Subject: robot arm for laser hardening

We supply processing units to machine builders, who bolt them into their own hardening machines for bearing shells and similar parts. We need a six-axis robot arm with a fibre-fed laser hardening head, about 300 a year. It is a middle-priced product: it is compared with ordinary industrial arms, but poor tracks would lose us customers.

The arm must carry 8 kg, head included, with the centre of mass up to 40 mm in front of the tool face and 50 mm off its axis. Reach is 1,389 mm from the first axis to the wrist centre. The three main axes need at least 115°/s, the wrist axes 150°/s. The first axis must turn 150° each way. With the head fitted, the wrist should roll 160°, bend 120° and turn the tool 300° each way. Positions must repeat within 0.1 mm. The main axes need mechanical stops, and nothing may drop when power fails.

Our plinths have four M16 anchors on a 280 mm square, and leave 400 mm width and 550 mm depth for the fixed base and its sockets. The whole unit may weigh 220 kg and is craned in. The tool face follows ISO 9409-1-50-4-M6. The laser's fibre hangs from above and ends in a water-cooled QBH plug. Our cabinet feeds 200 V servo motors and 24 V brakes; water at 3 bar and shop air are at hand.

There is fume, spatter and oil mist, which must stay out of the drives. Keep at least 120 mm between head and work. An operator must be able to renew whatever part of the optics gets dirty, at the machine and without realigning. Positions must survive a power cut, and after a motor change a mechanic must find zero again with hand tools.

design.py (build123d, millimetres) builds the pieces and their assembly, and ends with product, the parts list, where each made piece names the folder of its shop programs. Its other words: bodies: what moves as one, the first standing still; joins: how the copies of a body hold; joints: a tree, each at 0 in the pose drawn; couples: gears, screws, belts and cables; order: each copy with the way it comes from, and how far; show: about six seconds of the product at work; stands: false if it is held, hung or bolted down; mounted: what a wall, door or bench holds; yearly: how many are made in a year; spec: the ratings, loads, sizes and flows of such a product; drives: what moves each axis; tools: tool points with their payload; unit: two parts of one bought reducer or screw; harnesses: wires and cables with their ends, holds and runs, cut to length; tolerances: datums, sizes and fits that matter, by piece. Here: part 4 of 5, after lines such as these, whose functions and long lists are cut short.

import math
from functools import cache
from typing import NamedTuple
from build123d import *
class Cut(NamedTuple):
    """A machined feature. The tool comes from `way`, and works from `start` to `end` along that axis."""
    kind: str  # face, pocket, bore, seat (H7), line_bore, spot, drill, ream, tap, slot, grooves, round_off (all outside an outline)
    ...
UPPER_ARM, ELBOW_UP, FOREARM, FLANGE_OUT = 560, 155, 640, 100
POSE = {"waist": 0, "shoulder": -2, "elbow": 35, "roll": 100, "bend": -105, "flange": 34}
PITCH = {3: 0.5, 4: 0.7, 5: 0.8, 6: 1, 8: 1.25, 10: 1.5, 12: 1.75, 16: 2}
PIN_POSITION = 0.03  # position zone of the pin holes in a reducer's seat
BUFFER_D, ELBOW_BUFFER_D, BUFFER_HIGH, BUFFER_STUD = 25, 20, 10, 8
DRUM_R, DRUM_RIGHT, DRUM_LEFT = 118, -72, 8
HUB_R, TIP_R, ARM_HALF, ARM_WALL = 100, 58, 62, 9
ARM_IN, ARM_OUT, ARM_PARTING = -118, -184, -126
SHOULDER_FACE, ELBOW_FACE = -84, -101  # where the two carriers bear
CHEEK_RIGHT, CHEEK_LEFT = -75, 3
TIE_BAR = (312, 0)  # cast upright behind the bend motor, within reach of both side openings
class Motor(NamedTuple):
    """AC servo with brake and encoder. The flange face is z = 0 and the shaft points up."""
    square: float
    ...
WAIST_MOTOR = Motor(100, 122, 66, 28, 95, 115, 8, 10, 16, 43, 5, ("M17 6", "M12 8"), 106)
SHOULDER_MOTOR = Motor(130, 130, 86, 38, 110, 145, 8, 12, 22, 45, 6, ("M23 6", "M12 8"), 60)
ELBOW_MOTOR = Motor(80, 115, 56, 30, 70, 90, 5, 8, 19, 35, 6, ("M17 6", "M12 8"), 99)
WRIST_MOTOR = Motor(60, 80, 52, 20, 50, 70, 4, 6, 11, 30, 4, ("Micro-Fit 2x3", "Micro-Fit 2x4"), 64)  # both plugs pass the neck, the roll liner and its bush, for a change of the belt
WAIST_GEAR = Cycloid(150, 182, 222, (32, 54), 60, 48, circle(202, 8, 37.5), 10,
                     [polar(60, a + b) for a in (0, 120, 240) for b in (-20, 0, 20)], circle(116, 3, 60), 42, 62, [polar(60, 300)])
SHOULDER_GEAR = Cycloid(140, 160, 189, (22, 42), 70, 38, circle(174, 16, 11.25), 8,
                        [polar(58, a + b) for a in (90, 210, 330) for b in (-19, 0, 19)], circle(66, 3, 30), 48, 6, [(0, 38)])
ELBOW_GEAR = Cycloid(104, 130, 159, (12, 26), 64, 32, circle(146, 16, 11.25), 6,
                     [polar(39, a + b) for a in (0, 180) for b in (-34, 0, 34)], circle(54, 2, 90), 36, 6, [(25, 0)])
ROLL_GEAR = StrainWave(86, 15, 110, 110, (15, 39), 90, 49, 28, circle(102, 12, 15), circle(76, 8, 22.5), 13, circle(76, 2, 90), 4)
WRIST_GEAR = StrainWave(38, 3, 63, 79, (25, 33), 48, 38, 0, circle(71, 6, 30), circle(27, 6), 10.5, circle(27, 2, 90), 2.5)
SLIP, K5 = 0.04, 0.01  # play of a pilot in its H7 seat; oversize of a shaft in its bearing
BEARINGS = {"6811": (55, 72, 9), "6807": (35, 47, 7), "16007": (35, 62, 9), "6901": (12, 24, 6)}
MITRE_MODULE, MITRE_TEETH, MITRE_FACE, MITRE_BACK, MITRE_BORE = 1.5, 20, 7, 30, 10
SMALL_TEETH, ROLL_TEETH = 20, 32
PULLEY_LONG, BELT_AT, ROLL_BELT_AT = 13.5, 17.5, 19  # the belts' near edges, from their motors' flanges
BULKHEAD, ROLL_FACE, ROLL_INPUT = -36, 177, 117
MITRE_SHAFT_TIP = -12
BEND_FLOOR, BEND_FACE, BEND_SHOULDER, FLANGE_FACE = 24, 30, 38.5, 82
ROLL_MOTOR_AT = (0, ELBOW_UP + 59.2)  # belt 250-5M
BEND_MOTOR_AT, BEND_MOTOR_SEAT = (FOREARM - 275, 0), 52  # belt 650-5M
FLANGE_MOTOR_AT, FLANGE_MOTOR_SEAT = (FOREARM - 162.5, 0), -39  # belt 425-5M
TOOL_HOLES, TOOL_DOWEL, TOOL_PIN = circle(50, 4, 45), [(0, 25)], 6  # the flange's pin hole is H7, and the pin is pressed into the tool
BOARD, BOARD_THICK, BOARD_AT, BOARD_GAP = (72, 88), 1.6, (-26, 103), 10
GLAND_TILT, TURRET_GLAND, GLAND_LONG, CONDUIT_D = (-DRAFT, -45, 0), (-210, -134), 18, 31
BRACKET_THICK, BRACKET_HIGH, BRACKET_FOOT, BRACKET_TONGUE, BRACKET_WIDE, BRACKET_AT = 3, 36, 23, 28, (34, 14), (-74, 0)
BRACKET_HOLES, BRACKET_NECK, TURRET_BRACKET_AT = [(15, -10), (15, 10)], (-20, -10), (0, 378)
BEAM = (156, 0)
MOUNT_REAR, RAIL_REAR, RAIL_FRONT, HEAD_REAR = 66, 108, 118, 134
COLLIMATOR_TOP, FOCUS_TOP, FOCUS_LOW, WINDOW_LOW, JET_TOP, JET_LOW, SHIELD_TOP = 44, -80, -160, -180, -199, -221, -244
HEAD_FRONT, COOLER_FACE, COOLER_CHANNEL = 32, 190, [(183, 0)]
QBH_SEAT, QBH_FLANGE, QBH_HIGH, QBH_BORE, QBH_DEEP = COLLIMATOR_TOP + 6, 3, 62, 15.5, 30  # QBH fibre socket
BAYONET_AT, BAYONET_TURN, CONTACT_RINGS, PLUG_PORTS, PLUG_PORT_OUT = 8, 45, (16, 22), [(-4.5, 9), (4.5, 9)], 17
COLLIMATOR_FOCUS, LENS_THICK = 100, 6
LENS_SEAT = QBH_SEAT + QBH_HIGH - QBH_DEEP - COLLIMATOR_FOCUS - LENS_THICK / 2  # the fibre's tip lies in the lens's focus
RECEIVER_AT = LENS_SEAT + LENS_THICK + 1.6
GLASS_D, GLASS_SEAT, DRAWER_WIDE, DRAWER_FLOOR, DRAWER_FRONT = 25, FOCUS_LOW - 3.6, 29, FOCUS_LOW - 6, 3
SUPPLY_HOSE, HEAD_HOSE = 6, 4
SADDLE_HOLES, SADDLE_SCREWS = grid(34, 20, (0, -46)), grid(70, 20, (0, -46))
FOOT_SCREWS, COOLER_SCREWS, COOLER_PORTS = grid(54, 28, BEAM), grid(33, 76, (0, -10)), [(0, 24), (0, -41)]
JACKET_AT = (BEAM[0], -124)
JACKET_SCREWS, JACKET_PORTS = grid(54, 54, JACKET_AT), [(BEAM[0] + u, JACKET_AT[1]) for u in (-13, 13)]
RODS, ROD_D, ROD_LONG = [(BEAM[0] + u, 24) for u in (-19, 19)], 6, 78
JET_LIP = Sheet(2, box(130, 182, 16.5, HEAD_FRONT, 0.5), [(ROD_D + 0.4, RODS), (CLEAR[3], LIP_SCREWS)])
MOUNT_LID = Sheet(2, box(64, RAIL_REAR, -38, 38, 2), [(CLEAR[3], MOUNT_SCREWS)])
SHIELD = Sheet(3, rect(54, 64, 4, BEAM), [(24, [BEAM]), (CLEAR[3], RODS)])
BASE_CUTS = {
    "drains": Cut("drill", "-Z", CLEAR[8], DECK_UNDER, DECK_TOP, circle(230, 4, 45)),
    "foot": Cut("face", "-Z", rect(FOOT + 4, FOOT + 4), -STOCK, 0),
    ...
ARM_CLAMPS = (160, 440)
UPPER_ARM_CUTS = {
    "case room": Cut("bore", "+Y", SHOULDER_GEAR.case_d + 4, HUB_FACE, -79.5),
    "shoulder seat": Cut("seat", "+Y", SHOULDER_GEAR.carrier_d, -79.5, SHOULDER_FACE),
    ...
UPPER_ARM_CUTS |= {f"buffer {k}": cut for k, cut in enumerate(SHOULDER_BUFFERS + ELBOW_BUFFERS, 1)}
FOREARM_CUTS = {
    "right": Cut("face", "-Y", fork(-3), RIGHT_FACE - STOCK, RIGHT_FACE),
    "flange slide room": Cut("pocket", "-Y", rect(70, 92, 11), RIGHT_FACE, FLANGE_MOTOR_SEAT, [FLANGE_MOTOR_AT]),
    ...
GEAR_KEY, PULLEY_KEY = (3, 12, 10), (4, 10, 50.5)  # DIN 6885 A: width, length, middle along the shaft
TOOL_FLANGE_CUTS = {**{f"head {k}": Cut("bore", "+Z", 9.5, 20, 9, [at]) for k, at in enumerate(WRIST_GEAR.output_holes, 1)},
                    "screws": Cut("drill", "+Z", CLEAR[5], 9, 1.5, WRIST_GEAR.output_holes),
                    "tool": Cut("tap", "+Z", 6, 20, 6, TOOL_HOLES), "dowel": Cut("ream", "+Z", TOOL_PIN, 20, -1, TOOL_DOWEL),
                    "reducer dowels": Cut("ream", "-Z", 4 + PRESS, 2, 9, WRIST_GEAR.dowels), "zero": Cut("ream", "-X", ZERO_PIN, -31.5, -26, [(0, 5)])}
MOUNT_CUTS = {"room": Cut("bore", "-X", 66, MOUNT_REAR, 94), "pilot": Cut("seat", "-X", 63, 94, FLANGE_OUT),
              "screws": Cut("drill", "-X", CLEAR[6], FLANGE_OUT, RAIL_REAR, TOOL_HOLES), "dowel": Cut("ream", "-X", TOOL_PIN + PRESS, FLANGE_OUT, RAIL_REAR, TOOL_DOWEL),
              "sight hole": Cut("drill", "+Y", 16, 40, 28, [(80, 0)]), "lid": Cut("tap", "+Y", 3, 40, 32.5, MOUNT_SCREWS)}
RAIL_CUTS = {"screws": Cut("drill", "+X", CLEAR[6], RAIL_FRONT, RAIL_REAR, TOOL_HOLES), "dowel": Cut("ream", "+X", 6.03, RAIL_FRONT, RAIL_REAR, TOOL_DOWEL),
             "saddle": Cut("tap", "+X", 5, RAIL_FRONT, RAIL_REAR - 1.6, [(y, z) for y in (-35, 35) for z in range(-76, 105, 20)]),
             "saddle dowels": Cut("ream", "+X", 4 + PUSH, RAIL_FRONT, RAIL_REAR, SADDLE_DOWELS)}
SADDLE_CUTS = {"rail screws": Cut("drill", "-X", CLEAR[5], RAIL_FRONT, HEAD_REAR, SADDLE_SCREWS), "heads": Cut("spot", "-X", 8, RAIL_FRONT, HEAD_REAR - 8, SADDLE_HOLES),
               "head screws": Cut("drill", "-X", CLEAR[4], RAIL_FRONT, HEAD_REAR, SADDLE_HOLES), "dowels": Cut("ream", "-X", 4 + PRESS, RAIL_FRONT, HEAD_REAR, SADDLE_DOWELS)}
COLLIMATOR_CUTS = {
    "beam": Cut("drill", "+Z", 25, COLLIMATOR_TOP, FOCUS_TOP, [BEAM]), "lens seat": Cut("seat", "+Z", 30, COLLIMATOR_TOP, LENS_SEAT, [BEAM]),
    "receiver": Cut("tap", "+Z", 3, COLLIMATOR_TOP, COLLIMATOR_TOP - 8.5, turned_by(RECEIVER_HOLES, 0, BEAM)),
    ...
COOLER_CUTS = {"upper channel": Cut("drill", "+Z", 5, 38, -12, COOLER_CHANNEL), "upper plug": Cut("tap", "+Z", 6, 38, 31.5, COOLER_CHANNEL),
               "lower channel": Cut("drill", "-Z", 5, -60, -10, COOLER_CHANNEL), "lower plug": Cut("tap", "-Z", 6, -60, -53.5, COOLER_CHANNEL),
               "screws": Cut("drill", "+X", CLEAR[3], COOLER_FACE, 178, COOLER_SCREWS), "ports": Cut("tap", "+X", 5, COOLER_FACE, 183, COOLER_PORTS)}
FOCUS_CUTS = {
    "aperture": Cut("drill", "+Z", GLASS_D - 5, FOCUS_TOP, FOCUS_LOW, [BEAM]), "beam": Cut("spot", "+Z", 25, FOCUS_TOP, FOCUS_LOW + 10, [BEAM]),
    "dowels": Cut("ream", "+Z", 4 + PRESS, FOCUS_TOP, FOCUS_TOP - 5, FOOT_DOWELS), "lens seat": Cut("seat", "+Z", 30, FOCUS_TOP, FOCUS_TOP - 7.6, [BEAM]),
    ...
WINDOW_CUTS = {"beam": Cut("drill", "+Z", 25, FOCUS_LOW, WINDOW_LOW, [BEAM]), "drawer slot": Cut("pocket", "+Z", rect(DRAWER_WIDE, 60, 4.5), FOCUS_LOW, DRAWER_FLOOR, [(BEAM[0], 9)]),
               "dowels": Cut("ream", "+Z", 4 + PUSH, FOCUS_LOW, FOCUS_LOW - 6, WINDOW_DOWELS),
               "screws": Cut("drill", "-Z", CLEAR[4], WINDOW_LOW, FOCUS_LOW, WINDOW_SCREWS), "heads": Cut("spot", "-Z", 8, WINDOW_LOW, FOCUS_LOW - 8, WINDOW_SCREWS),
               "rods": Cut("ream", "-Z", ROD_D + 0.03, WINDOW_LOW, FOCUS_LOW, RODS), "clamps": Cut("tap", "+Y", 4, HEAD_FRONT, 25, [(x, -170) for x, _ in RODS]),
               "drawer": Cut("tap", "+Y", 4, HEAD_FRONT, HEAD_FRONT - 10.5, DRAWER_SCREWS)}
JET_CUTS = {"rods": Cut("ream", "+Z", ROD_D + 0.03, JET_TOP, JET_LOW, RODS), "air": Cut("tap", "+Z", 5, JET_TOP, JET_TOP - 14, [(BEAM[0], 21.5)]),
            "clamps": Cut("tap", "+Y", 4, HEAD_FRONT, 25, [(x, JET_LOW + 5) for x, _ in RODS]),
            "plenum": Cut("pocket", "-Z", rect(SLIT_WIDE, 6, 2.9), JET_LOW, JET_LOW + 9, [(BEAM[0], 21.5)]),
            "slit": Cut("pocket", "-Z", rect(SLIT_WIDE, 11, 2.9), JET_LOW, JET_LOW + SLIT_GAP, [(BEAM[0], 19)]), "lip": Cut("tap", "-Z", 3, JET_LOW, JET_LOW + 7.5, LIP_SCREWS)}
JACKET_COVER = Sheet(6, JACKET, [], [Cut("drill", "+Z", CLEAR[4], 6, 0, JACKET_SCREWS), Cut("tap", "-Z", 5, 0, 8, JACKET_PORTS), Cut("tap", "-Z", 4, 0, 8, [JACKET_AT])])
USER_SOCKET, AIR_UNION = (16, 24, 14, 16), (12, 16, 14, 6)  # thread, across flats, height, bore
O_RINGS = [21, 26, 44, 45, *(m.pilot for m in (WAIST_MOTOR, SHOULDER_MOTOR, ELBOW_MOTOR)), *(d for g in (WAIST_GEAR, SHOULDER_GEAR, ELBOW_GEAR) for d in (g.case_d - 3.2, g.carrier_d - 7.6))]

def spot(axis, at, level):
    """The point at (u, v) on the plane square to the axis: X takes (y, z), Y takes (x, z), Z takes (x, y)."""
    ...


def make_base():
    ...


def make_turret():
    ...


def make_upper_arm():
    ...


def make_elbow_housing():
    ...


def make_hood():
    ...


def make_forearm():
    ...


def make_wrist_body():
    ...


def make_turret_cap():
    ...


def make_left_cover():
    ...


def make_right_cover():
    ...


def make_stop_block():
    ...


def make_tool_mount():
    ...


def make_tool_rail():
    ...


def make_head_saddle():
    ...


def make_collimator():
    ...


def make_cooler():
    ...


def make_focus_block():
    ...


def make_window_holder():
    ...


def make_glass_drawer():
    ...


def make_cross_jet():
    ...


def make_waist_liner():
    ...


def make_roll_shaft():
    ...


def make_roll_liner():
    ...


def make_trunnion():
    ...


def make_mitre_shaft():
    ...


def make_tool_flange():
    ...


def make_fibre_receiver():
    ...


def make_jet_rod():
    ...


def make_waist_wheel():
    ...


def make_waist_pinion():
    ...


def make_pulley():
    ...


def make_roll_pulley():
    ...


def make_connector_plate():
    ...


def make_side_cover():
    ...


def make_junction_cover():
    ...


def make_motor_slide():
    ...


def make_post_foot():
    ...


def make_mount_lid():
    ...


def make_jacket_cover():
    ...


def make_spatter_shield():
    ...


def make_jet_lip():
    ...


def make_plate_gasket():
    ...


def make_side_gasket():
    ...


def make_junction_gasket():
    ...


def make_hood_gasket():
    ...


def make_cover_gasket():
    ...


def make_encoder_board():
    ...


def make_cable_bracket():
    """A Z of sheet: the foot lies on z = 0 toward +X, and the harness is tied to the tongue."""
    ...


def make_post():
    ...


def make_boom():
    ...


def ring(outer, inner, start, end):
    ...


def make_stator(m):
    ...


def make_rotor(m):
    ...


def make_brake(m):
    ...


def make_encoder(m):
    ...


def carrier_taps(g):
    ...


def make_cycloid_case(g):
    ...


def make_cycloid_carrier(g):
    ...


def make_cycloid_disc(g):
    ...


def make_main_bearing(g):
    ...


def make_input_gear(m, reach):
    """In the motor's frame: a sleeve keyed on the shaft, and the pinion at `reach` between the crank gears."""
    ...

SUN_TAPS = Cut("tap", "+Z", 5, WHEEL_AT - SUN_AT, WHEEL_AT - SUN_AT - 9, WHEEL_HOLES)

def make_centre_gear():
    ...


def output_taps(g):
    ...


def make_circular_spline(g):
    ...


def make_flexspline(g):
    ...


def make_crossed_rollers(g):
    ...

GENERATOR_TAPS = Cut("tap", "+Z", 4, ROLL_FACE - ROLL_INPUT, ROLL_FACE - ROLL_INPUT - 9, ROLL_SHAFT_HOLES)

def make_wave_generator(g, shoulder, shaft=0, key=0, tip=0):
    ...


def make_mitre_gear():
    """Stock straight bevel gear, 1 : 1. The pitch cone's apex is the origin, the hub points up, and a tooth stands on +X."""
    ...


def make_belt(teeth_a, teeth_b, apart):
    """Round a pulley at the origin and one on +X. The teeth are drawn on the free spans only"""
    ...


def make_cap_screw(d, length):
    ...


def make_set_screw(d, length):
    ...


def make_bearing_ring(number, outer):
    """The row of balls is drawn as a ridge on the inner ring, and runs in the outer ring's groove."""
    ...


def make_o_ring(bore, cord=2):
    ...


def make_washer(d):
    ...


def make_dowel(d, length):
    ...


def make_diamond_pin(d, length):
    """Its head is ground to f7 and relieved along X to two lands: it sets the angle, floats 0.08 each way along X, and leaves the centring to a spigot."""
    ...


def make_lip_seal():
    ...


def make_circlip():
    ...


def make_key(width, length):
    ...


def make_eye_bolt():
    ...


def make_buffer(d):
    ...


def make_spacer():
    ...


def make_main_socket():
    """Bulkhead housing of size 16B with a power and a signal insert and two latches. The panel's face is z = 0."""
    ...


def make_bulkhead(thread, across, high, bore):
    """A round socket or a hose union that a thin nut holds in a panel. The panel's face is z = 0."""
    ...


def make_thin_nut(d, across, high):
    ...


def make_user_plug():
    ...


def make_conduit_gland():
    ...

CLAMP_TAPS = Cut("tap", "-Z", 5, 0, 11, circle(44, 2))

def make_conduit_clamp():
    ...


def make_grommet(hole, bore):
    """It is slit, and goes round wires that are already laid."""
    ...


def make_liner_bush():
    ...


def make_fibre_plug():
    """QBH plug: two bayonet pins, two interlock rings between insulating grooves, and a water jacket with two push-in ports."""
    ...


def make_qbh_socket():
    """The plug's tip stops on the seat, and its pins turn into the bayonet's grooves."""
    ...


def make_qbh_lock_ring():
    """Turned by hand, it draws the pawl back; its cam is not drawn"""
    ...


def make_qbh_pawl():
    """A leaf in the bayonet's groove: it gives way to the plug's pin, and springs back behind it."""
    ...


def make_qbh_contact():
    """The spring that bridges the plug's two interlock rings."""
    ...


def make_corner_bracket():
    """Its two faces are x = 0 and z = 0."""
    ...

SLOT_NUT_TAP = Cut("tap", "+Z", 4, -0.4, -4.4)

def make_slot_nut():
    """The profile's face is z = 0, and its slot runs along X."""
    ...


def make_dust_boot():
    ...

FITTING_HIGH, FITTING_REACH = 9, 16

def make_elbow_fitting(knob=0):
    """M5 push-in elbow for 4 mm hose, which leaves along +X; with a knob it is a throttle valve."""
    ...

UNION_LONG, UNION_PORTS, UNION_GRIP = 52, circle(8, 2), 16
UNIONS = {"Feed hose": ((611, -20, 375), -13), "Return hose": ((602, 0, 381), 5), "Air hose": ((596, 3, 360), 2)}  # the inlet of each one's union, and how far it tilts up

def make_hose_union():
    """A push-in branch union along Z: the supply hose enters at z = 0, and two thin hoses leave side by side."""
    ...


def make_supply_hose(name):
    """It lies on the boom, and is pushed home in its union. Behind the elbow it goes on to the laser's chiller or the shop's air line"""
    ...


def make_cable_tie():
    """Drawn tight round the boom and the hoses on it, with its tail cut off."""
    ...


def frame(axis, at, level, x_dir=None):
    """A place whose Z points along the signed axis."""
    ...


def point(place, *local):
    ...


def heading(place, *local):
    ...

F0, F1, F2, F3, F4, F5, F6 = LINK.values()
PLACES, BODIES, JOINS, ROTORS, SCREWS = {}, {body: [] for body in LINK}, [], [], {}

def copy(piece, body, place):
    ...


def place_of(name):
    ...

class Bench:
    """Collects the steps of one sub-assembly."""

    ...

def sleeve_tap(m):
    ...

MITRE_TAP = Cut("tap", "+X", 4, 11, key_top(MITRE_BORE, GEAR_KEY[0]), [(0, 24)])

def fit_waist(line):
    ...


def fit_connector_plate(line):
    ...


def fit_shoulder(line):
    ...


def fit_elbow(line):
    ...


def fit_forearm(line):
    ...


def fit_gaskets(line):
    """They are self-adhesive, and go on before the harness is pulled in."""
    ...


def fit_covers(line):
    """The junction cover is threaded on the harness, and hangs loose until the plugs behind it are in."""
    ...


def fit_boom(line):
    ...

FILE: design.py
def fit_laser_head(line):
    def fitting(way, at, level, hose, piece="Hose elbow"):
        head.put(piece, "tool", F6 * frame(way, at, level, hose), 6)

    head, beam = Bench("laser head"), F6 * Pos(*BEAM)
    head.put("Focus block", "tool", F6)
    for holes in ("dowels", "window dowels"):
        head.dowels("tool", F6, FOCUS_CUTS[holes], "Focus block-1", 10, 5)
    head.put("Focusing lens", "tool", beam * Pos(0, 0, FOCUS_TOP - 7.6))
    head.put("O-ring 26", "tool", beam * Pos(0, 0, FOCUS_TOP - 0.7))
    head.put("Collimator", "tool", F6)
    head.screw("tool", F6, FOCUS_CUTS["foot"], 8, 16, travel=140)
    head.put("Collimating lens", "tool", beam * Pos(0, 0, LENS_SEAT), 60)
    head.put("O-ring 26", "tool", beam * Pos(0, 0, RECEIVER_AT - 0.7), 60)
    head.put("Fibre receiver", "tool", beam * Pos(0, 0, RECEIVER_AT), 50)
    head.step([copy(f"QBH {part}", "tool", beam * Pos(0, 0, QBH_SEAT)) for part in ("socket", "lock ring", "pawl", "contact")], beam, 20)
    head.screw("tool", F6, COLLIMATOR_CUTS["receiver"], QBH_SEAT + QBH_FLANGE - COLLIMATOR_TOP, 16, travel=70)
    head.screw("tool", F6, COLLIMATOR_CUTS["accessory"], 0, 6)
    nose = Bench("window and cross jet")
    nose.put("Cross jet", "tool", F6)
    nose.put("Jet lip", "tool", F6 * Pos(0, 0, JET_LOW - JET_LIP.thick), -10)
    nose.screw("tool", F6, JET_CUTS["lip"], JET_LIP.thick, 8)
    nose.put("Hose elbow", "tool", F6 * frame("+Z", JET_CUTS["air"].at[0], JET_TOP, (1, 1, 0)), 10)
    nose.step([copy("Jet rod", "tool", F6 * Pos(*at, SHIELD_TOP)) for at in RODS], F6, 60)
    nose.put("Window holder", "tool", F6)
    nose.screw("tool", F6, JET_CUTS["clamps"], 1, 6)
    nose.set_screw("tool", F6, WINDOW_CUTS["clamps"], 5)
    head.take(nose, F6, -20)
    head.screw("tool", F6, FOCUS_CUTS["window"], 8, 16, travel=90)
    drawer = Bench("glass drawer")
    drawer.put("Glass drawer", "tool", F6)
    drawer.put("Cover glass", "tool", beam * Pos(0, 0, GLASS_SEAT))
    drawer.put("O-ring 21", "tool", beam * Pos(0, 0, FOCUS_LOW - 0.7))
    head.take(drawer, F6 * frame("+Y", (0, 0), 0), 60)
    head.screw("tool", F6, WINDOW_CUTS["drawer"], DRAWER_FRONT, 12, kind="Stainless screw")
    head.put("Spatter shield", "tool", F6 * Pos(0, 0, SHIELD_TOP - SHIELD.thick), -10)
    head.screw("tool", F6, Cut("tap", "-Z", 3, SHIELD_TOP, 0, RODS), SHIELD.thick, 8)
    front = F6 * frame("+Y", JACKET_AT, HEAD_FRONT)
    head.put("O-ring 44", "tool", front * Pos(0, 0, -0.7))
    head.put("Jacket cover", "tool", jacket := F6 * frame("-Y", (0, 0), HEAD_FRONT + JACKET_COVER.thick), -20)
    head.screw("tool", F6, FOCUS_CUTS["jacket"], JACKET_COVER.thick, 12, kind="Stainless screw")
    head.washer_and_screw("tool", jacket, JACKET_COVER.cuts[2], 0, 6)
    cooler = Bench("cooler")
    cooler.put("Cooler", "tool", F6)
    for plug in ("upper plug", "lower plug"):
        cooler.set_screw("tool", F6, COOLER_CUTS[plug], 5)
    head.take(cooler, F6 * Rot(0, 90, 0), 20)
    head.screw("tool", F6, COLLIMATOR_CUTS["cooler"], COOLER_FACE - COLLIMATOR_CUTS["cooler"].start, 16)
    for at in JACKET_PORTS:
        fitting("+Y", at, HEAD_FRONT + JACKET_COVER.thick, (0, 0, 1))
    for at, hose in zip(COOLER_PORTS, ((0, 1, 0), (0, 1, -1))):
        fitting("+X", at, COOLER_FACE, hose)
    fitting("+X", FOCUS_CUTS["purge"].at[0], FOCUS_CUTS["purge"].start, (0, 0, 1), "Purge valve")
    head.step([copy("Head saddle", "tool", F6)], F6 * Rot(0, 90, 0), -20)
    head.dowels("tool", F6, SADDLE_CUTS["dowels"], "Head saddle-1", 28, 22)
    head.screw("tool", F6, COLLIMATOR_CUTS["saddle"], 8, 16)
    flange = F6 * frame("+X", (0, 0), FLANGE_FACE - 2)
    mount = Bench("tool mount")
    mount.put("Tool mount", "tool", F6)
    mount.put("Dowel", "tool", flange * Pos(*TOOL_DOWEL[0], 10), 30, ["Tool mount-1", "press"])
    line.take(mount, flange, 60)
    line.step([copy("Tool rail", "tool", F6)], flange, 60)
    line.screw("tool", flange, TOOL_FLANGE_CUTS["tool"], RAIL_FRONT - FLANGE_OUT, 30)
    line.put("Mount lid", "tool", F6 * frame("-Y", (0, 0), MOUNT_CUTS["lid"].start + MOUNT_LID.thick), -20)
    line.screw("tool", F6, MOUNT_CUTS["lid"], MOUNT_LID.thick, 8)
    line.take(head, flange, 30)
    line.screw("tool", F6, RAIL_CUTS["saddle"], HEAD_REAR - RAIL_FRONT, 25, SADDLE_SCREWS)
    line.put("Dust boot", "tool", beam * Pos(0, 0, COLLIMATOR_TOP), 130, ["Fibre receiver-1", "press"])
    line.put("Fibre plug", "tool", plug := beam * Pos(0, 0, QBH_SEAT + QBH_HIGH))
    line.steps[-1]["turn"] = {"at": point(plug, 0, 0, 0), "axis": heading(plug, 0, 0, 1), "angle": BAYONET_TURN}


LINE = Bench("arm")
for stage in (fit_waist, fit_shoulder, fit_elbow, fit_forearm, fit_gaskets, fit_covers, fit_connector_plate, fit_boom, fit_laser_head):
    stage(LINE)


# ---------------------------------------------------------------- harnesses
# The controller stands in a cabinet of its own, and its cable plugs into the main socket. Its stop buttons cut the drives and drop the brakes.
#   3 x 200 V from six servo drives, with earth: waist 5.5 A, shoulder 6 A, elbow 4 A, roll, bend and flange 1.5 A each (three times that for seconds),
#       from the socket's power insert to each motor's power plug.
#   24 V from six brake outputs, 0.3 to 0.8 A each, through the same insert and plugs.
#   5 V 0.6 A and six RS-485 pairs from the signal insert, over the encoder board and its 1.5 A fuse, to each encoder in a screened cable.
#       The screens run on pin 7 to the board, and from there through its spacers to the earthed base and through the insert to the cabinet.
#   3.6 V 0.3 mA from the board's two cells, in the same cables, keeps the turn counts.
#   A four-core cable (24 V 1 A) and an air hose for the user run from the connector plate to the junction cover.
class Axle(NamedTuple):
    motor: str
    frame: Motor
    wire: str
    amps: float
    brake_amps: float


AXLES = [Axle("Waist motor-1", WAIST_MOTOR, "AWG16", 5.5, 0.7), Axle("Shoulder motor-1", SHOULDER_MOTOR, "AWG16", 6, 0.8), Axle("Elbow motor-1", ELBOW_MOTOR, "AWG20", 4, 0.4),
         *(Axle(f"Wrist motor-{k}", WRIST_MOTOR, "AWG24", 1.5, 0.3) for k in (1, 2, 3))]


def end(name, by, at, out, **more):
    """An end of a harness, given in the frame of the copy that it is on."""
    return {"on": name, "by": by, "at": point(place_of(name), *at), "out": heading(place_of(name), *out), **more}


def hold(place, at, along, **how):
    return {**how, "at": point(place, *at), "along": heading(place, *along)}


def way(place, *points):
    return [point(place, *p) for p in points]


def insert(y, count):
    pins = {str(k + 1): point(place_of("Main socket-1"), 5 * (k % 6 - 2.5), y + 5 * (k // 6 - (count - 1) // 6 / 2), -14) for k in range(count)}
    return end("Main socket-1", "ferrule", (0, y, -14), (0, 0, -1), pins=pins)


def arm_harness():
    ends = {"power": insert(-21, 37), "earth": end("Earth lock washer-1", "ring M5", (0, 0, 0), (-1, -0.6, 0))}
    wires, cables = [["PE", "power.37", "earth.1", "1.5 mm2 green-yellow flex"]], []
    for n, axle in enumerate(AXLES, 1):
        for name, plug, mouth in zip((f"motor{n}", f"encoder{n}"), axle.frame.plugs, axle.frame.sockets()):
            ends[name] = end(axle.motor, plug, mouth, (1, 0, 0), row=heading(place_of(axle.motor), 0, 1, 0), fitted_in_place=axle.frame != WRIST_MOTOR, keyed="numbered sleeve")
        ends[f"board{n}"] = {"board": "Encoder board-1", "ref": f"J{n}", "keyed": "numbered sleeve"}
        cores = [(phase, f"{axle.wire} {colour}", axle.amps) for phase, colour in zip("UVW", ("red", "white", "black"))]
        cores += [("PE", f"{axle.wire} green-yellow", 0), ("BRAKE+", "AWG24 brown", axle.brake_amps), ("BRAKE-", "AWG24 blue", axle.brake_amps)]
        wires += [[net + str(n) * (net != "PE"), f"power.{6 * n - 6 + pin}", f"motor{n}.{pin}", f"{size} flex", amps] for pin, (net, size, amps) in enumerate(cores, 1)]
        signals = zip(("+5V", "GND", f"D{n}P", f"D{n}N", "VBAT", "GND", "FG"), ("red", "black", "blue", "violet", "orange", "grey", "screen"))
        cables.append({"kind": "6x0.08 screened twisted-pair robot cable", "d": 3.4, "from": f"board{n}", "to": f"encoder{n}",
                       "cores": [[net, str(pin), str(pin), colour, 0.1 * (net != "FG")] for pin, (net, colour) in enumerate(signals, 1)]})
    for n in (1, 2):
        ends[f"user{n}"], ends[f"air{n}"] = end(f"User socket-{n}", "solder", (0, 0, -12), (0, 0, -1), pitch=2.5), end(f"Air union-{n}", "fitting", (0, 0, -12), (0, 0, -1))
    for name in ("motor4", "encoder4", "user1", "air1"):  # they are reached through the junction box, before its cover closes
        ends[name]["after"] = "Cover gasket-2"
    cables += [{"kind": "4x0.25 robot cable", "d": 4.4, "from": "user1", "to": "user2",
                "cores": [[f"USER{pin}", str(pin), str(pin), colour, 1] for pin, colour in enumerate(("brown", "white", "blue", "black"), 1)]},
               {"kind": "blue PU hose 6x4", "d": 6, "from": "air1", "to": "air2"}]
    holds = {
        "plate": hold(F0, (-135, 0, 68), (1, 0, 0)),
        **{f"{link} tie": hold(place_of(f"Cable bracket-{n}"), (sum(BRACKET_NECK) / 2, 0, BRACKET_HIGH + 11), (1, 0, 0), tie=f"Cable bracket-{n}") for n, link in ((1, "base"), (2, "turret"))},
        "turret fork": hold(F1, (-12, -7, 415), (-0.5, 0, 1), body="turret"),
        **{f"gland{n}": hold(place_of(f"Conduit gland-{n}"), (0, 0, GLAND_LONG / 2), (0, 0, 3 - 2 * n), by=f"Conduit gland-{n}") for n in (1, 2)},
        **{f"clamp{n}": hold(F2, (0, ARM_IN - ARM_WALL - 22, z), (0, 0, 1), by=f"Conduit clamp-{n}") for n, z in enumerate(ARM_CLAMPS, 1)},
        "side grommet": hold(place_of("Motor grommet-1"), (0, 0, -4), (0, 0, 1), by="Motor grommet-1"),
        "hood grommet": hold(place_of("Wrist grommet-1"), (0, 0, -4), (0, 0, 1), by="Wrist grommet-1", after="Wrist grommet-1"),
        "neck": hold(F4, (TIE_BAR[0], -8.2, 20), (1, 0, 0.5), tie="Forearm-1"),
    }
    runs = [
        ["power", 185, "plate"], ["user2", 200, "plate"], ["air2", 205, "plate"], *([f"board{n}", 170, "plate"] for n in range(1, 7)),
        {"via": ["plate", 47, "base tie"], "cover": "braid"},
        ["base tie", 165, *way(F0, (-60, 40, 75), (-20, 78, 98)), "earth"],
        ["base tie", 470, *way(F0, (-30, 0, 70), (0, 0, 115), (0, 0, 190)), *way(F1, (0, 0, 255), (0, -5, 320)), "turret tie"],  # the wires lie loose and greased, so that each takes its own twist
        {"via": ["turret fork", 265, *way(F1, (-60, -25, 452), (-135, -72, 425), (-152, -82, 378)), "motor1"], "cover": "sleeve"},
        ["turret fork", 235, *way(F1, (-55, -28, 455), (-112, -66, 445), (-136, -62, 404)), "encoder1"],
        {"via": ["turret fork", 170, *way(F1, (-34, 18, 466), (-14, 60, 497)), "motor2"], "cover": "sleeve"},
        ["turret fork", 310, *way(F1, (-40, 30, 468), (-34, 130, 492), (20, 160, 500)), "encoder2"],
        {"via": ["turret tie", 55, "turret fork"], "cover": "braid"},
        {"via": ["turret fork", 370, *way(F1, (-45, -18, 436), (-72, -30, 405), (-58, -30, 355), (-24, -50, 316), (-8, -105, 302), (8, -134, 308)), "gland1"], "cover": "braid"},
        {"via": ["gland1", 374, *way(F1, (97, -165, 394), (116, -175, 464), (160, -170, 544)), "clamp1"], "cover": "sleeve 30"},
        {"via": ["clamp1", 281, "clamp2"], "cover": "sleeve 30"},
        {"via": ["clamp2", 410, *way(F2, (0, -165, 510), (30, -212, 557), (60, -268, 566)), *way(F3, (95, -225, 118)), "gland2"], "cover": "sleeve 30"},
        ["gland2", 130, *way(F3, (90, -80, 150)), "user1"],
        ["gland2", 145, *way(F3, (104, -91, 145)), "air1"],
        {"via": ["gland2", 280, *way(F3, (90, -70, 128), (78, -10, 118), (40, 28, 128), (14, 45, 158)), "side grommet"], "cover": "ties"},
        {"via": ["side grommet", 82, *way(F3, (6, 97, 152)), "motor3"], "cover": "sleeve"},
        ["side grommet", 128, *way(F3, (6, 112, 158), (1, 131, 122)), "encoder3"],
        ["gland2", 195, *way(F3, (86, -75, 135), (50, -52, 170), (30, -54, 202)), "motor4"],
        ["gland2", 180, *way(F3, (88, -78, 135), (66, -60, 175), (56, -55, 205)), "encoder4"],
        {"via": ["gland2", 220, *way(F3, (88, -75, 130), (55, -45, 145), (0, -52, 168)), "hood grommet"], "cover": "ties"},
        {"via": ["hood grommet", 537, *way(F3, (-75, -52, 174), (-106, -27, 168), (-80, 0, ELBOW_UP), (0, 0, ELBOW_UP), (100, 0, ELBOW_UP), (200, 0, ELBOW_UP)), "neck"], "cover": "sleeve"},
        {"via": ["neck", 180, *way(F4, (345, -10, 37), (405, -11, 38), (432, -12, 19)), "motor5"], "cover": "sleeve"},
        ["neck", 185, *way(F4, (345, -16, 37), (405, -22, 37), (434, -31, 18)), "encoder5"],
        {"via": ["neck", 160, *way(F4, (345, -2, 37), (392, 6, 37), (412, 18, 12)), "motor6"], "cover": "sleeve"},
        ["neck", 165, *way(F4, (345, 4, 37), (388, 26, 37), (412, 44, 14)), "encoder6"],
    ]
    return {"name": "Arm", "after": "@junction cover", "ends": ends, "holds": holds, "runs": runs, "wires": wires, "cables": cables}


def signal_harness():
    nets = [("VIN", "red", 0.6), ("GND", "black", 0.6), *((f"D{n}{side}", colour, 0.05) for n in range(1, 7) for side, colour in (("P", "blue"), ("N", "violet"))), ("FG", "green", 0)]
    return {"name": "Signal link", "after": "Encoder board-1", "ends": {"signal": insert(21, len(nets)), "board": {"board": "Encoder board-1", "ref": "J7"}},
            "runs": [{"via": ["signal", 80, *way(F0, (-205, 22, 92)), "board"], "cover": "twisted"}],
            "wires": [[net, f"signal.{pin}", f"board.{pin}", f"AWG26 {colour}", amps] for pin, (net, colour, amps) in enumerate(nets, 1)]}


def hose(start, finish):
    return {"kind": "clear PA12 nylon hose 4x2.5", "d": HEAD_HOSE, "from": start, "to": finish}


LOOP_FROM, LOOP_TO = ((742, -16, 342), (0.9, 0, 0.44)), ((218, 45, 38), (0.58, 0.45, 0.68))  # place and heading, on the elbow housing and on the head
LOOP_LONG = 985
LOOP_WAY = [(-55, 291, 83), (-16, 393, 61), (71, 459, 50), (181, 465, 56), (273, 408, 78), (319, 310, 100), (314, 199, 107), (269, 100, 85)]


def head_hoses():
    """Each union feeds two hoses: water to the jacket and to the fibre's plug, water back from the cooler and from the plug, and air to the cross jet and to the purge.
    Their springy loop stands clear of the turning head and meets it near the flange's axis, so that it twists and does not wind up."""
    ports = [end(f"Hose union-{n}", "fitting", (*at, UNION_LONG), (0, 0, 1)) for n in range(1, len(UNIONS) + 1) for at in UNION_PORTS]
    plug = [end("Fibre plug-1", "fitting", (x, PLUG_PORT_OUT, z), (0, 1, 0)) for x, z in PLUG_PORTS]
    tails = [(hose_end("Hose elbow-2"), 172, [(185, 32, -10), (150, 44, -65)]), (plug[0], 200, [(190, 36, 8), (158, 44, 30), (150, 52, 100)]),
             (hose_end("Hose elbow-4"), 41, []), (plug[1], 188, [(192, 40, 14), (166, 46, 36), (161, 52, 100)]),
             (hose_end("Hose elbow-1"), 268, [(205, 34, -40), (205, 50, -130), (192, 55, -180)]), (hose_end("Purge valve-1"), 186, [(210, 24, -10), (210, 12, -70)])]
    ends, runs, cables = {}, [], []
    for n, (port, lead, (fitting, length, points)) in enumerate(zip(ports, (88, 88, 103, 107, 103, 103), tails), 1):
        ends |= {f"union{n}": port, f"head{n}": fitting}
        runs += [[f"union{n}", lead, "gather"], ["spread", length, *way(F6, *points), f"head{n}"]]
        cables.append(hose(f"union{n}", f"head{n}"))
    holds = {"gather": hold(F3, *LOOP_FROM, body="elbow housing"), "spread": hold(F6, *LOOP_TO, body="tool")}
    runs.append({"via": ["gather", LOOP_LONG, *way(F6, *LOOP_WAY), "spread"], "cover": "white ties"})
    return {"name": "Head hoses", "ends": ends, "holds": holds, "runs": runs, "cables": cables}


def hose_end(fitting):
    return end(fitting, "fitting", (FITTING_REACH, 0, FITTING_HIGH), (1, 0, 0))


def water_link():
    return {"name": "Water link", "ends": {"jacket": hose_end("Hose elbow-3"), "cooler": hose_end("Hose elbow-5")}, "runs": [["jacket", 80, "cooler"]],
            "cables": [hose("jacket", "cooler")]}


def fibre():
    """The laser's fibre rises from the head to a balancer above the cell. In its armour runs the laser's interlock loop, which ends on the plug's
    two rings and is closed by the socket's contact. Its first stretch is drawn, and moves with the head"""
    ends = {"head": end("Fibre plug-1", "lead", (0, 0, 56), (0, 0, 1)), "laser": {"by": "open", "body": "tool", "at": point(F6, 261, 0, 427), "out": heading(F6, -0.38, 0, -1)}}
    return {"name": "Fibre", "ends": ends, "runs": [["head", 283, *way(F6, (180, 0, 238)), "laser"]], "cables": [{"kind": "yellow armoured fibre", "d": 10, "from": "head", "to": "laser"}]}


HARNESSES = [arm_harness(), signal_harness(), head_hoses(), water_link(), fibre()]


# ---------------------------------------------------------------- closer tolerances


def in_position(seat, pins):
    """The floor and wall of a reducer's seat are the datums. The pin holes are reamed in the same set-up, and are held to them."""
    def middle(cut, at):
        return [round(v, 3) for v in spot(cut.way, at, (cut.start + cut.end) / 2)]
    return {"datums": [list(spot(seat.way, (seat.size / 2 - 1, 0), seat.end)), middle(seat, (seat.size / 2, 0))],
            "features": [{"at": middle(pins, at), "d": pins.size, "position": PIN_POSITION} for at in pins.at]}


TOLERANCES = {"Base": in_position(BASE_CUTS["reducer seat"], BASE_CUTS["dowel"]), "Forearm": in_position(FOREARM_CUTS["pilot"], FOREARM_CUTS["dowels"]),
              "Upper arm": in_position(UPPER_ARM_CUTS["shoulder seat"], UPPER_ARM_CUTS["shoulder dowel"])}


def move(seconds, *angles, **more):
    return {"move": dict(zip(POSE, angles)), "seconds": seconds, **more}


SHOW = [move(0.5, 2, -3, 2, 11, 19, -4), move(0.5, 1, -2, 7, -7, 11, 4, steady=True), move(0.5, -3, 0, 8, -24, 1, 7, steady=True),
        move(0.4, -2, 13, -5, -24, 0, 6), move(0.5, 0, 11, -6, -7, 11, 3, steady=True), move(0.5, 1, 9, -10, 12, 19, -5, steady=True),
        move(0.9, 86, -11, -7, -6, 0, -18), move(0.6, 86, 33, -21, 3, 2, 12), move(1.6, -86, -11, -7, -6, 0, -18), move(0.6, -86, 33, -21, 3, 2, 12),
        move(0.9, 0, 0, 0, 0, 0, 0)]


def copies(piece, shape):
    return [place * shape for place in PLACES[piece]]


if __name__ == "__main__":
    assembly = Compound(children=[
        *copies("Waist reducer case", make_cycloid_case(WAIST_GEAR)),  # Waist reducer case
        *copies("Waist reducer carrier", make_cycloid_carrier(WAIST_GEAR)),  # Waist reducer carrier
        *copies("Waist main bearing", make_main_bearing(WAIST_GEAR)),  # Waist main bearing
        *copies("Waist cycloid disc", make_cycloid_disc(WAIST_GEAR)),  # Waist cycloid disc
        *copies("Waist centre gear", make_centre_gear()),  # Waist centre gear
        *copies("Waist wheel", make_waist_wheel()),  # Waist wheel
        *copies("Bearing 6811 inner", make_bearing_ring("6811", outer=False)),  # Bearing 6811 inner
        *copies("Bearing 6811 outer", make_bearing_ring("6811", outer=True)),  # Bearing 6811 outer
        *copies("Turret", make_turret()),  # Turret
        *copies("Waist lip seal", make_lip_seal()),  # Waist lip seal
        *copies("Base", make_base()),  # Base
        *copies("Spring washer M10", make_washer(10)),  # Spring washer M10
        *copies("Washer M5", make_washer(5)),  # Washer M5
        *copies("Waist liner", make_waist_liner()),  # Waist liner
        *copies("Cable bracket", make_cable_bracket()),  # Cable bracket
        *copies("Earth lock washer", ring(10, 5.3, 0, 1)),  # Earth lock washer
        *copies("Stop block", make_stop_block()),  # Stop block
        *copies("Waist buffer", make_buffer(BUFFER_D)),  # Waist buffer
        *copies("Waist motor", make_stator(WAIST_MOTOR)),  # Waist motor
        *copies("Waist brake", make_brake(WAIST_MOTOR)),  # Waist brake
        *copies("Waist encoder", make_encoder(WAIST_MOTOR)),  # Waist encoder
        *copies("Waist rotor", make_rotor(WAIST_MOTOR)),  # Waist rotor
        *copies("Waist pinion", make_waist_pinion()),  # Waist pinion
        *copies("Eye bolt", make_eye_bolt()),  # Eye bolt
        *copies("Turret cap", make_turret_cap()),  # Turret cap
        *copies("Shoulder reducer case", make_cycloid_case(SHOULDER_GEAR)),  # Shoulder reducer case
        *copies("Shoulder reducer carrier", make_cycloid_carrier(SHOULDER_GEAR)),  # Shoulder reducer carrier
        *copies("Shoulder main bearing", make_main_bearing(SHOULDER_GEAR)),  # Shoulder main bearing
        *copies("Shoulder cycloid disc", make_cycloid_disc(SHOULDER_GEAR)),  # Shoulder cycloid disc
        *copies("Shoulder motor", make_stator(SHOULDER_MOTOR)),  # Shoulder motor
        *copies("Shoulder brake", make_brake(SHOULDER_MOTOR)),  # Shoulder brake

        *copies("Shoulder encoder", make_encoder(SHOULDER_MOTOR)),  # Shoulder encoder
        *copies("Shoulder rotor", make_rotor(SHOULDER_MOTOR)),  # Shoulder rotor
        *copies("Shoulder input gear", make_input_gear(SHOULDER_MOTOR, DRUM_LEFT - SHOULDER_FACE - 5)),  # Shoulder input gear
        *copies("Shoulder buffer", make_buffer(BUFFER_D)),  # Shoulder buffer
        *copies("Elbow buffer", make_buffer(ELBOW_BUFFER_D)),  # Elbow buffer
        *copies("Conduit gland", make_conduit_gland()),  # Conduit gland
        *copies("Upper arm", make_upper_arm()),  # Upper arm
        *copies("Conduit clamp", make_conduit_clamp()),  # Conduit clamp
        *copies("Elbow housing", make_elbow_housing()),  # Elbow housing
        *copies("Elbow reducer case", make_cycloid_case(ELBOW_GEAR)),  # Elbow reducer case
        *copies("Elbow reducer carrier", make_cycloid_carrier(ELBOW_GEAR)),  # Elbow reducer carrier
        *copies("Elbow main bearing", make_main_bearing(ELBOW_GEAR)),  # Elbow main bearing
        *copies("Elbow cycloid disc", make_cycloid_disc(ELBOW_GEAR)),  # Elbow cycloid disc
        *copies("Elbow motor", make_stator(ELBOW_MOTOR)),  # Elbow motor
        *copies("Elbow brake", make_brake(ELBOW_MOTOR)),  # Elbow brake
        *copies("Elbow encoder", make_encoder(ELBOW_MOTOR)),  # Elbow encoder
        *copies("Elbow rotor", make_rotor(ELBOW_MOTOR)),  # Elbow rotor
        *copies("Elbow input gear", make_input_gear(ELBOW_MOTOR, CHEEK_LEFT - ELBOW_FACE - 5)),  # Elbow input gear
        *copies("Wrist grommet", make_grommet(20, 9.5)),  # Wrist grommet
        *copies("Motor grommet", make_grommet(16, 7)),  # Motor grommet
        *copies("Roll circular spline", make_circular_spline(ROLL_GEAR)),  # Roll circular spline
        *copies("Roll crossed rollers", make_crossed_rollers(ROLL_GEAR)),  # Roll crossed rollers
        *copies("Roll flexspline", make_flexspline(ROLL_GEAR)),  # Roll flexspline
        *copies("Roll wave generator", make_wave_generator(ROLL_GEAR, ROLL_FACE - ROLL_INPUT)),  # Roll wave generator
        *copies("Roll shaft", make_roll_shaft()),  # Roll shaft
        *copies("Bearing 6807 inner", make_bearing_ring("6807", outer=False)),  # Bearing 6807 inner
        *copies("Bearing 6807 outer", make_bearing_ring("6807", outer=True)),  # Bearing 6807 outer
        *copies("Roll pulley", make_roll_pulley()),  # Roll pulley
        *copies("Wrist motor", make_stator(WRIST_MOTOR)),  # Wrist motor
        *copies("Wrist brake", make_brake(WRIST_MOTOR)),  # Wrist brake
        *copies("Wrist encoder", make_encoder(WRIST_MOTOR)),  # Wrist encoder
        *copies("Wrist rotor", make_rotor(WRIST_MOTOR)),  # Wrist rotor
        *copies("Motor slide", make_motor_slide()),  # Motor slide
        *copies("Pulley", make_pulley()),  # Pulley
        *copies("Roll belt", make_belt(SMALL_TEETH, ROLL_TEETH, ROLL_MOTOR_AT[1] - ELBOW_UP)),  # Roll belt
        *copies("Forearm", make_forearm()),  # Forearm
        *copies("Roll liner", make_roll_liner()),  # Roll liner
        *copies("Liner bush", make_liner_bush()),  # Liner bush
        *copies("Wrist body", make_wrist_body()),  # Wrist body
        *copies("Bend circular spline", make_circular_spline(WRIST_GEAR)),  # Bend circular spline
        *copies("Bend crossed rollers", make_crossed_rollers(WRIST_GEAR)),  # Bend crossed rollers
        *copies("Bend flexspline", make_flexspline(WRIST_GEAR)),  # Bend flexspline
        *copies("Bend wave generator", make_wave_generator(WRIST_GEAR, BEND_SHOULDER, WRIST_MOTOR.shaft, WRIST_MOTOR.key, BEND_SHOULDER + PULLEY_LONG)),  # Bend wave generator
        *copies("Trunnion", make_trunnion()),  # Trunnion
        *copies("Bearing 6901 inner", make_bearing_ring("6901", outer=False)),  # Bearing 6901 inner
        *copies("Bearing 6901 outer", make_bearing_ring("6901", outer=True)),  # Bearing 6901 outer
        *copies("Mitre shaft", make_mitre_shaft()),  # Mitre shaft
        *copies("Gear key", make_key(*GEAR_KEY[:2])),  # Gear key
        *copies("Pulley key", make_key(*PULLEY_KEY[:2])),  # Pulley key
        *copies("Mitre gear", make_mitre_gear()),  # Mitre gear
        *copies("Bearing 16007 inner", make_bearing_ring("16007", outer=False)),  # Bearing 16007 inner
        *copies("Bearing 16007 outer", make_bearing_ring("16007", outer=True)),  # Bearing 16007 outer
        *copies("Circlip", make_circlip()),  # Circlip
        *copies("Flange circular spline", make_circular_spline(WRIST_GEAR)),  # Flange circular spline
        *copies("Flange crossed rollers", make_crossed_rollers(WRIST_GEAR)),  # Flange crossed rollers
        *copies("Flange flexspline", make_flexspline(WRIST_GEAR)),  # Flange flexspline
        *copies("Flange wave generator", make_wave_generator(WRIST_GEAR, FLANGE_FACE - MITRE_BACK, MITRE_BORE, GEAR_KEY[0], FLANGE_FACE + MITRE_SHAFT_TIP)),  # Flange wave generator
        *copies("Tool flange", make_tool_flange()),  # Tool flange
        *copies("Bend belt", make_belt(SMALL_TEETH, SMALL_TEETH, FOREARM - BEND_MOTOR_AT[0])),  # Bend belt
        *copies("Flange belt", make_belt(SMALL_TEETH, SMALL_TEETH, FOREARM - FLANGE_MOTOR_AT[0])),  # Flange belt
        *copies("Plate gasket", make_plate_gasket()),  # Plate gasket
        *copies("Side gasket", make_side_gasket()),  # Side gasket
        *copies("Junction gasket", make_junction_gasket()),  # Junction gasket
        *copies("Hood gasket", make_hood_gasket()),  # Hood gasket
        *copies("Cover gasket", make_cover_gasket()),  # Cover gasket
        *copies("Connector plate", make_connector_plate()),  # Connector plate
        *copies("Main socket", make_main_socket()),  # Main socket
        *copies("User socket", make_bulkhead(*USER_SOCKET)),  # User socket
        *copies("Socket nut", make_thin_nut(16, 20, 4)),  # Socket nut
        *copies("Air union", make_bulkhead(*AIR_UNION)),  # Air union
        *copies("Union nut", make_thin_nut(12, 15, 4)),  # Union nut
        *copies("Board spacer", make_spacer()),  # Board spacer
        *copies("Encoder board", make_encoder_board()),  # Encoder board
        *copies("Side cover", make_side_cover()),  # Side cover
        *copies("Junction cover", make_junction_cover()),  # Junction cover
        *copies("User plug", make_user_plug()),  # User plug
        *copies("Hood", make_hood()),  # Hood
        *copies("Left cover", make_left_cover()),  # Left cover
        *copies("Right cover", make_right_cover()),  # Right cover
        *copies("Post foot", make_post_foot()),  # Post foot
        *copies("Post", make_post()),  # Post
        *copies("Boom", make_boom()),  # Boom
        *copies("Slot nut", make_slot_nut()),  # Slot nut
        *copies("Corner bracket", make_corner_bracket()),  # Corner bracket
        *copies("Feed hose", make_supply_hose("Feed hose")),  # Feed hose
        *copies("Return hose", make_supply_hose("Return hose")),  # Return hose
        *copies("Air hose", make_supply_hose("Air hose")),  # Air hose
        *copies("Cable tie", make_cable_tie()),  # Cable tie
        *copies("Hose union", make_hose_union()),  # Hose union
        *copies("Focus block", make_focus_block()),  # Focus block
        *copies("Focusing lens", ring(30 - SLIP, 0, 0, LENS_THICK)),  # Focusing lens
        *copies("Collimator", make_collimator()),  # Collimator
        *copies("Collimating lens", ring(30 - SLIP, 0, 0, LENS_THICK)),  # Collimating lens
        *copies("Fibre receiver", make_fibre_receiver()),  # Fibre receiver
        *copies("QBH socket", make_qbh_socket()),  # QBH socket
        *copies("QBH lock ring", make_qbh_lock_ring()),  # QBH lock ring
        *copies("QBH pawl", make_qbh_pawl()),  # QBH pawl
        *copies("QBH contact", make_qbh_contact()),  # QBH contact
        *copies("Cross jet", make_cross_jet()),  # Cross jet
        *copies("Jet lip", make_jet_lip()),  # Jet lip
        *copies("Hose elbow", make_elbow_fitting(4)),  # Hose elbow
        *copies("Jet rod", make_jet_rod()),  # Jet rod
        *copies("Window holder", make_window_holder()),  # Window holder
        *copies("Glass drawer", make_glass_drawer()),  # Glass drawer
        *copies("Cover glass", ring(GLASS_D - SLIP, 0, 0, 2)),  # Cover glass
        *copies("Spatter shield", make_spatter_shield()),  # Spatter shield
        *copies("Jacket cover", make_jacket_cover()),  # Jacket cover
        *copies("Seal washer M4", make_washer(4)),  # Seal washer M4
        *copies("Cooler", make_cooler()),  # Cooler
        *copies("Purge valve", make_elbow_fitting(26)),  # Purge valve
        *copies("Head saddle", make_head_saddle()),  # Head saddle
        *copies("Dowel", make_dowel(6, 28)),  # Dowel
        *copies("Dowel 4x10", make_dowel(4, 10)),  # Dowel 4x10
        *copies("Dowel 4x28", make_dowel(4, 28)),  # Dowel 4x28
        *copies("Diamond pin 4x10", make_diamond_pin(4, 10)),  # Diamond pin 4x10
        *copies("Diamond pin 8x20", make_diamond_pin(8, 20)),  # Diamond pin 8x20
        *copies("Tool mount", make_tool_mount()),  # Tool mount
        *copies("Tool rail", make_tool_rail()),  # Tool rail
        *copies("Mount lid", make_mount_lid()),  # Mount lid
        *copies("Fibre plug", make_fibre_plug()),  # Fibre plug
        *copies("Dust boot", make_dust_boot()),  # Dust boot
        *copies("O-ring 21", make_o_ring(21)),  # O-ring 21
        *copies("O-ring 26", make_o_ring(26)),  # O-ring 26
        *copies("O-ring 44", make_o_ring(44)),  # O-ring 44
        *copies("O-ring 45", make_o_ring(45)),  # O-ring 45
        *copies("O-ring 70", make_o_ring(70)),  # O-ring 70
        *copies("O-ring 95", make_o_ring(95)),  # O-ring 95
        *copies("O-ring 96", make_o_ring(96.4)),  # O-ring 96
        *copies("O-ring 110", make_o_ring(110)),  # O-ring 110
        *copies("O-ring 127", make_o_ring(126.8)),  # O-ring 127
        *copies("O-ring 132", make_o_ring(132.4)),  # O-ring 132
        *copies("O-ring 142", make_o_ring(142.4)),  # O-ring 142
        *copies("O-ring 157", make_o_ring(156.8)),  # O-ring 157
        *copies("O-ring 179", make_o_ring(178.8)),  # O-ring 179
        *copies("Screw M3x6", make_cap_screw(3, 6)),  # Screw M3x6
        *copies("Screw M3x8", make_cap_screw(3, 8)),  # Screw M3x8
        *copies("Screw M3x16", make_cap_screw(3, 16)),  # Screw M3x16
        *copies("Screw M4x6", make_cap_screw(4, 6)),  # Screw M4x6
        *copies("Screw M4x8", make_cap_screw(4, 8)),  # Screw M4x8
        *copies("Screw M4x10", make_cap_screw(4, 10)),  # Screw M4x10
        *copies("Screw M4x12", make_cap_screw(4, 12)),  # Screw M4x12
        *copies("Screw M4x16", make_cap_screw(4, 16)),  # Screw M4x16
        *copies("Screw M4x35", make_cap_screw(4, 35)),  # Screw M4x35
        *copies("Screw M5x10", make_cap_screw(5, 10)),  # Screw M5x10
        *copies("Screw M5x12", make_cap_screw(5, 12)),  # Screw M5x12
        *copies("Screw M5x16", make_cap_screw(5, 16)),  # Screw M5x16
        *copies("Screw M5x25", make_cap_screw(5, 25)),  # Screw M5x25
        *copies("Screw M6x30", make_cap_screw(6, 30)),  # Screw M6x30
        *copies("Screw M8x25", make_cap_screw(8, 25)),  # Screw M8x25
        *copies("Screw M8x35", make_cap_screw(8, 35)),  # Screw M8x35
        *copies("Screw M10x25", make_cap_screw(10, 25)),  # Screw M10x25
        *copies("Screw M10x35", make_cap_screw(10, 35)),  # Screw M10x35
        *copies("Screw M10x40", make_cap_screw(10, 40)),  # Screw M10x40
        *copies("Stainless screw M4x12", make_cap_screw(4, 12)),  # Stainless screw M4x12
        *copies("Set screw M4x4", make_set_screw(4, 4)),  # Set screw M4x4
        *copies("Set screw M4x5", make_set_screw(4, 5)),  # Set screw M4x5
        *copies("Set screw M5x5", make_set_screw(5, 5)),  # Set screw M5x5
        *copies("Set screw M6x5", make_set_screw(6, 5)),  # Set screw M6x5
        *copies("Set screw M8x8", make_set_screw(8, 8)),  # Set screw M8x8
    ])


# ---------------------------------------------------------------- the product
def threads(cut):
    return [{"male": False, "d": cut.size, "pitch": PITCH[cut.size], "from": list(spot(cut.way, p, cut.start)), "to": list(spot(cut.way, p, cut.end))} for p in cut.at]


def axial_thread(male, d, pitch, start, end):
    return [{"male": male, "d": d, "pitch": pitch, "from": [0, 0, start], "to": [0, 0, end]}]


def mouth(number):
    return point(place_of(f"Hose elbow-{number}"), FITTING_REACH - 3, 0, FITTING_HIGH)


BRONZE, BLACK, ALLOY, CAST_ALLOY = "#b56a35 paint", "#17181a anodised", "aluminium 6061-T6", "aluminium A356"  # the foundry delivers its A356 castings heat-treated to T6
MADE = {
    ("cast iron", "#17191c paint"): ["Base"],
    ("cast iron", BRONZE): ["Turret"],
    ("ductile iron", BRONZE): ["Upper arm"],
    (CAST_ALLOY, BRONZE): ["Elbow housing", "Hood", "Forearm", "Left cover", "Right cover", "Wrist body", "Turret cap"],
    ("steel DC01", "#17191c paint"): ["Connector plate"],
    ("steel DC01", BRONZE): ["Side cover", "Junction cover"],
    ("steel DC01", "zinc steel"): ["Cable bracket"],
    ("mild steel S235", "zinc steel"): ["Motor slide"],
    ("steel C45", "blackened steel"): ["Stop block", "Waist liner", "Roll shaft", "Trunnion", "Mitre shaft", "Tool flange"],
    ("alloy steel 42CrMo4", "steel"): ["Waist wheel", "Waist pinion"],
    (ALLOY, "aluminium"): ["Pulley", "Roll pulley", "Roll liner", "Cooler", "Fibre receiver", "Post foot"],
    ("aluminium 6063-T6", "aluminium"): ["Post", "Boom"],
    (ALLOY, BLACK): ["Tool mount", "Mount lid", "Tool rail", "Head saddle", "Collimator", "Focus block", "Jacket cover", "Window holder", "Glass drawer", "Cross jet"],
    ("stainless steel 304", "stainless steel"): ["Jet lip"],
    ("rubber NBR", "black rubber"): ["Plate gasket", "Side gasket", "Junction gasket", "Hood gasket", "Cover gasket"],
    ("alloy steel 42CrMo4", "nickel"): ["Jet rod"],
    ("copper", "copper"): ["Spatter shield"],
    ("FR4", "green"): ["Encoder board"],
}
PIECES = {name: {"folder": name.lower().replace(" ", "_"), "material": material, "finish": finish} for (material, finish), names in MADE.items() for name in names}


def buy(name, what, material, finish, grams, **more):
    PIECES[name] = {"bought": what, "material": material, "finish": finish, "grams": grams, **more}


for kind, what, grams in (("Waist", "1 kW 3.18 Nm 3000 rpm, frame 100", 4400), ("Shoulder", "1.5 kW 6 Nm 2500 to 3000 rpm, frame 130", 7600),
                          ("Elbow", "750 W 2.39 Nm 3000 rpm, frame 80", 3000), ("Wrist", "200 W 0.64 Nm 3000 to 6000 rpm, frame 60", 1100)):
    for part, finish, share in (("motor", "#141516 paint", 0.6), ("rotor", "steel", 0.22), ("brake", "zinc steel", 0.16), ("encoder", "green plastic", 0.02)):
        buy(f"{kind} {part}", f"AC servo motor 200 V {what}, with 24 V brake and 17-bit absolute encoder", "steel", finish, round(grams * share))
CYCLOIDS = {"Waist": "hollow cycloidal reducer, size 50C, 32.54:1, 490 Nm", "Shoulder": "cycloidal reducer, size 80N, 129:1, 784 Nm", "Elbow": "cycloidal reducer, size 42N, 126:1, 412 Nm"}
for kind, gear, grams in (("Waist", WAIST_GEAR, 13000), ("Shoulder", SHOULDER_GEAR, 9300), ("Elbow", ELBOW_GEAR, 6000)):
    buy(f"{kind} reducer case", CYCLOIDS[kind], "steel", BRONZE if kind == "Elbow" else "blackened steel", round(0.33 * grams))
    buy(f"{kind} reducer carrier", CYCLOIDS[kind], "steel", "steel", round(0.39 * grams), threads=threads(carrier_taps(gear)))
    buy(f"{kind} cycloid disc", CYCLOIDS[kind], "steel", "steel", round(0.11 * grams))
    buy(f"{kind} main bearing", CYCLOIDS[kind], "steel", "chrome", round(0.03 * grams))
buy("Waist centre gear", CYCLOIDS["Waist"], "steel", "steel", 680, threads=threads(SUN_TAPS))
buy("Shoulder input gear", CYCLOIDS["Shoulder"], "steel", "steel", 240, threads=threads(sleeve_tap(SHOULDER_MOTOR)))
buy("Elbow input gear", CYCLOIDS["Elbow"], "steel", "steel", 200, threads=threads(sleeve_tap(ELBOW_MOTOR)))
for kind, gear, what, grams in (("Roll", ROLL_GEAR, "size 25, 50:1, hollow, sealed, 39 Nm", 2080), ("Bend", WRIST_GEAR, "size 17, 100:1, sealed, with input shaft, 24 Nm", 760), ("Flange", WRIST_GEAR, "size 17, 50:1, sealed, with input shaft, 16 Nm", 760)):
    share = 0.04 if gear.bore else 0.015
    buy(f"{kind} circular spline", what := f"strain wave reducer {what}", "steel", "blackened steel", round((0.6 - share) * grams))
    buy(f"{kind} crossed rollers", what, "steel", "chrome", round(share * grams))
    buy(f"{kind} flexspline", what, "steel", "steel", round(0.24 * grams), threads=threads(output_taps(gear)))
    buy(f"{kind} wave generator", what, "steel", "steel", round(0.16 * grams), threads=threads(GENERATOR_TAPS) if gear.bore else [])
for number, grams in (("6811", 84), ("6807", 30), ("16007", 108), ("6901", 12)):
    for which, share in (("inner", 0.35), ("outer", 0.65)):
        buy(f"Bearing {number} {which}", "ball bearing {}-2RS, {} x {} x {}".format(number, *BEARINGS[number]), "bearing steel 100Cr6", "chrome", round(grams * share))
for name, length, grams in (("Roll belt", 250, 9), ("Bend belt", 650, 23), ("Flange belt", 425, 15)):
    buy(name, f"toothed belt HTD {length}-5M-9", "rubber CR", "black rubber", grams)
for bore in O_RINGS:
    PIECES[f"O-ring {bore:.0f}"] = {"bought": f"ORING {bore:g}x2", "material": "rubber NBR"}
# Steel cap screws are class 12.9. All go in with thread locker, and the set screws that plug grease and water ways with thread sealant.
# The carriers' faces get a bead of flange sealant round each screw, so that no seal lies in the clamped stack.
PIECES |= {name: {"bought": what} for name, what in SCREWS.items()}
for name in ("Set screw M6x5", "Screw M3x6", "Screw M3x8", "Screw M3x16", "Screw M4x6", "Stainless screw M4x12"):  # on the water-cooled head
    PIECES[name] |= {"material": "stainless steel 304", "finish": "stainless steel"}
PIECES |= {"Dowel": {"bought": "ISO2338 6x28"}, **{f"Dowel {size}": {"bought": f"ISO2338 {size}"} for size in ("4x10", "4x28")}}
for size, grams in (("4x10", 0.8), ("8x20", 6.5)):
    buy(f"Diamond pin {size}", f"hardened and ground diamond locating pin {size}", "bearing steel 100Cr6", "steel", grams)
PIECES["Washer M5"] = {"bought": "ISO7089 M5"}  # 300 HV
buy("Earth lock washer", "serrated lock washer DIN 6798 A M5", "spring steel", "zinc steel", 0.4)  # drawn without its teeth
buy("Mitre gear", "hardened mitre gear, module 1.5, 20 teeth, bore 10", "case-hardening steel 16MnCr5", "steel", 52, threads=threads(MITRE_TAP))
buy("Gear key", "parallel key DIN 6885 A 3x3x12", "steel C45", "steel", 1)
buy("Pulley key", "parallel key DIN 6885 A 4x4x10", "steel C45", "steel", 1)
buy("Circlip", "circlip DIN 471 35x1.5", "spring steel", "blackened steel", 4, flexible=True)
buy("Waist lip seal", "shaft seal 45x62x8", "rubber NBR", "black rubber", 18)
buy("Eye bolt", "eye bolt DIN 580 M12", "steel", "zinc steel", 180, threads=axial_thread(True, 12, 1.75, 0, -20.5))
for kind, d, grams in (("Waist", BUFFER_D, 14), ("Shoulder", BUFFER_D, 14), ("Elbow", ELBOW_BUFFER_D, 9)):
    buy(f"{kind} buffer", f"polyurethane stop buffer {d}x{BUFFER_HIGH}, 95 Shore A, with M6 stud", "TPU", "black rubber", grams, threads=axial_thread(True, 6, 1, 0, -BUFFER_STUD))
buy("Spring washer M10", "hardened conical spring washer for M10 cap screws, 16 x 10.5 x 1.5", "spring steel", "blackened steel", 1.3)  # drawn as it lies, pressed flat
buy("Seal washer M4", "bonded seal washer M4 with NBR lip", "stainless steel 304", "stainless steel", 0.2)
buy("Board spacer", "hexagon spacer M3x10, male-female", "brass C360", "brass", 2, threads=axial_thread(True, 3, 0.5, 0, -3) + axial_thread(False, 3, 0.5, BOARD_GAP, 2))
buy("Main socket", "modular heavy-duty panel socket 16B, 250 V, with 16 A and 10 A power contacts, signal contacts and earth", "aluminium A380", "grey paint", 260)  # its modules are drawn as two inserts
buy("User socket", "round panel socket M16, 4 poles", "brass C360", "chrome", 25, threads=axial_thread(True, 16, 1, 0, -12) + axial_thread(False, 16, 1, 14, 6))
buy("User plug", "angled round blanking plug M16", "zinc", "chrome", 70, threads=axial_thread(True, 16, 1, 0, -7))
buy("Socket nut", "thin nut M16x1", "brass C360", "chrome", 5, threads=axial_thread(False, 16, 1, 4, 0))
buy("Air union", "push-in bulkhead union M12 for 6 mm hose", "brass C360", "#5aa0d8 plastic", 14, threads=axial_thread(True, 12, 1, 0, -12))
buy("Union nut", "thin nut M12x1", "brass C360", "chrome", 3, threads=axial_thread(False, 12, 1, 4, 0))
buy("Conduit gland", "flanged gland with rubber insert for a 31 mm cable sleeve", "PA6", "black plastic", 22)
buy("Conduit clamp", "clamp block for a 31 mm cable sleeve, M5 inserts", "PA6", "black plastic", 28, threads=threads(CLAMP_TAPS))
buy("Wrist grommet", "slit cable grommet 20 / 9.5", "rubber NBR", "black rubber", 4)
buy("Motor grommet", "slit cable grommet 16 / 7", "rubber NBR", "black rubber", 3)
buy("Liner bush", "insulating end bush for 25 x 2 tube", "PA6", "black plastic", 2)
buy("Corner bracket", "corner bracket 20 x 20 for slot 6 profile", "aluminium A380", "black paint", 6)
buy("Slot nut", "slot nut M4 for slot 6 profile", "steel", "zinc steel", 2, threads=threads(SLOT_NUT_TAP))
buy("Collimating lens", "fused silica lens 30, f 100", "glass", "clear", 9)
buy("Focusing lens", "fused silica beam-shaping lens 30, f 300", "glass", "clear", 9)
buy("Cover glass", "fused silica window 25x2", "glass", "clear", 2)
buy("Fibre plug", "water-cooled QBH plug of the laser's fibre", "stainless steel 304", "stainless steel", 120)
for part, finish, grams in (("socket", "stainless steel", 180), ("lock ring", "stainless steel", 24), ("pawl", "stainless steel", 0.05), ("contact", "brass", 0.15)):
    buy(f"QBH {part}", "QBH bayonet socket with lock ring and interlock contact", "stainless steel 304", finish, grams, flexible=part in ("pawl", "contact"))
buy("Dust boot", "dust boot for a QBH socket", "silicone", "#e8e6df plastic", 24)
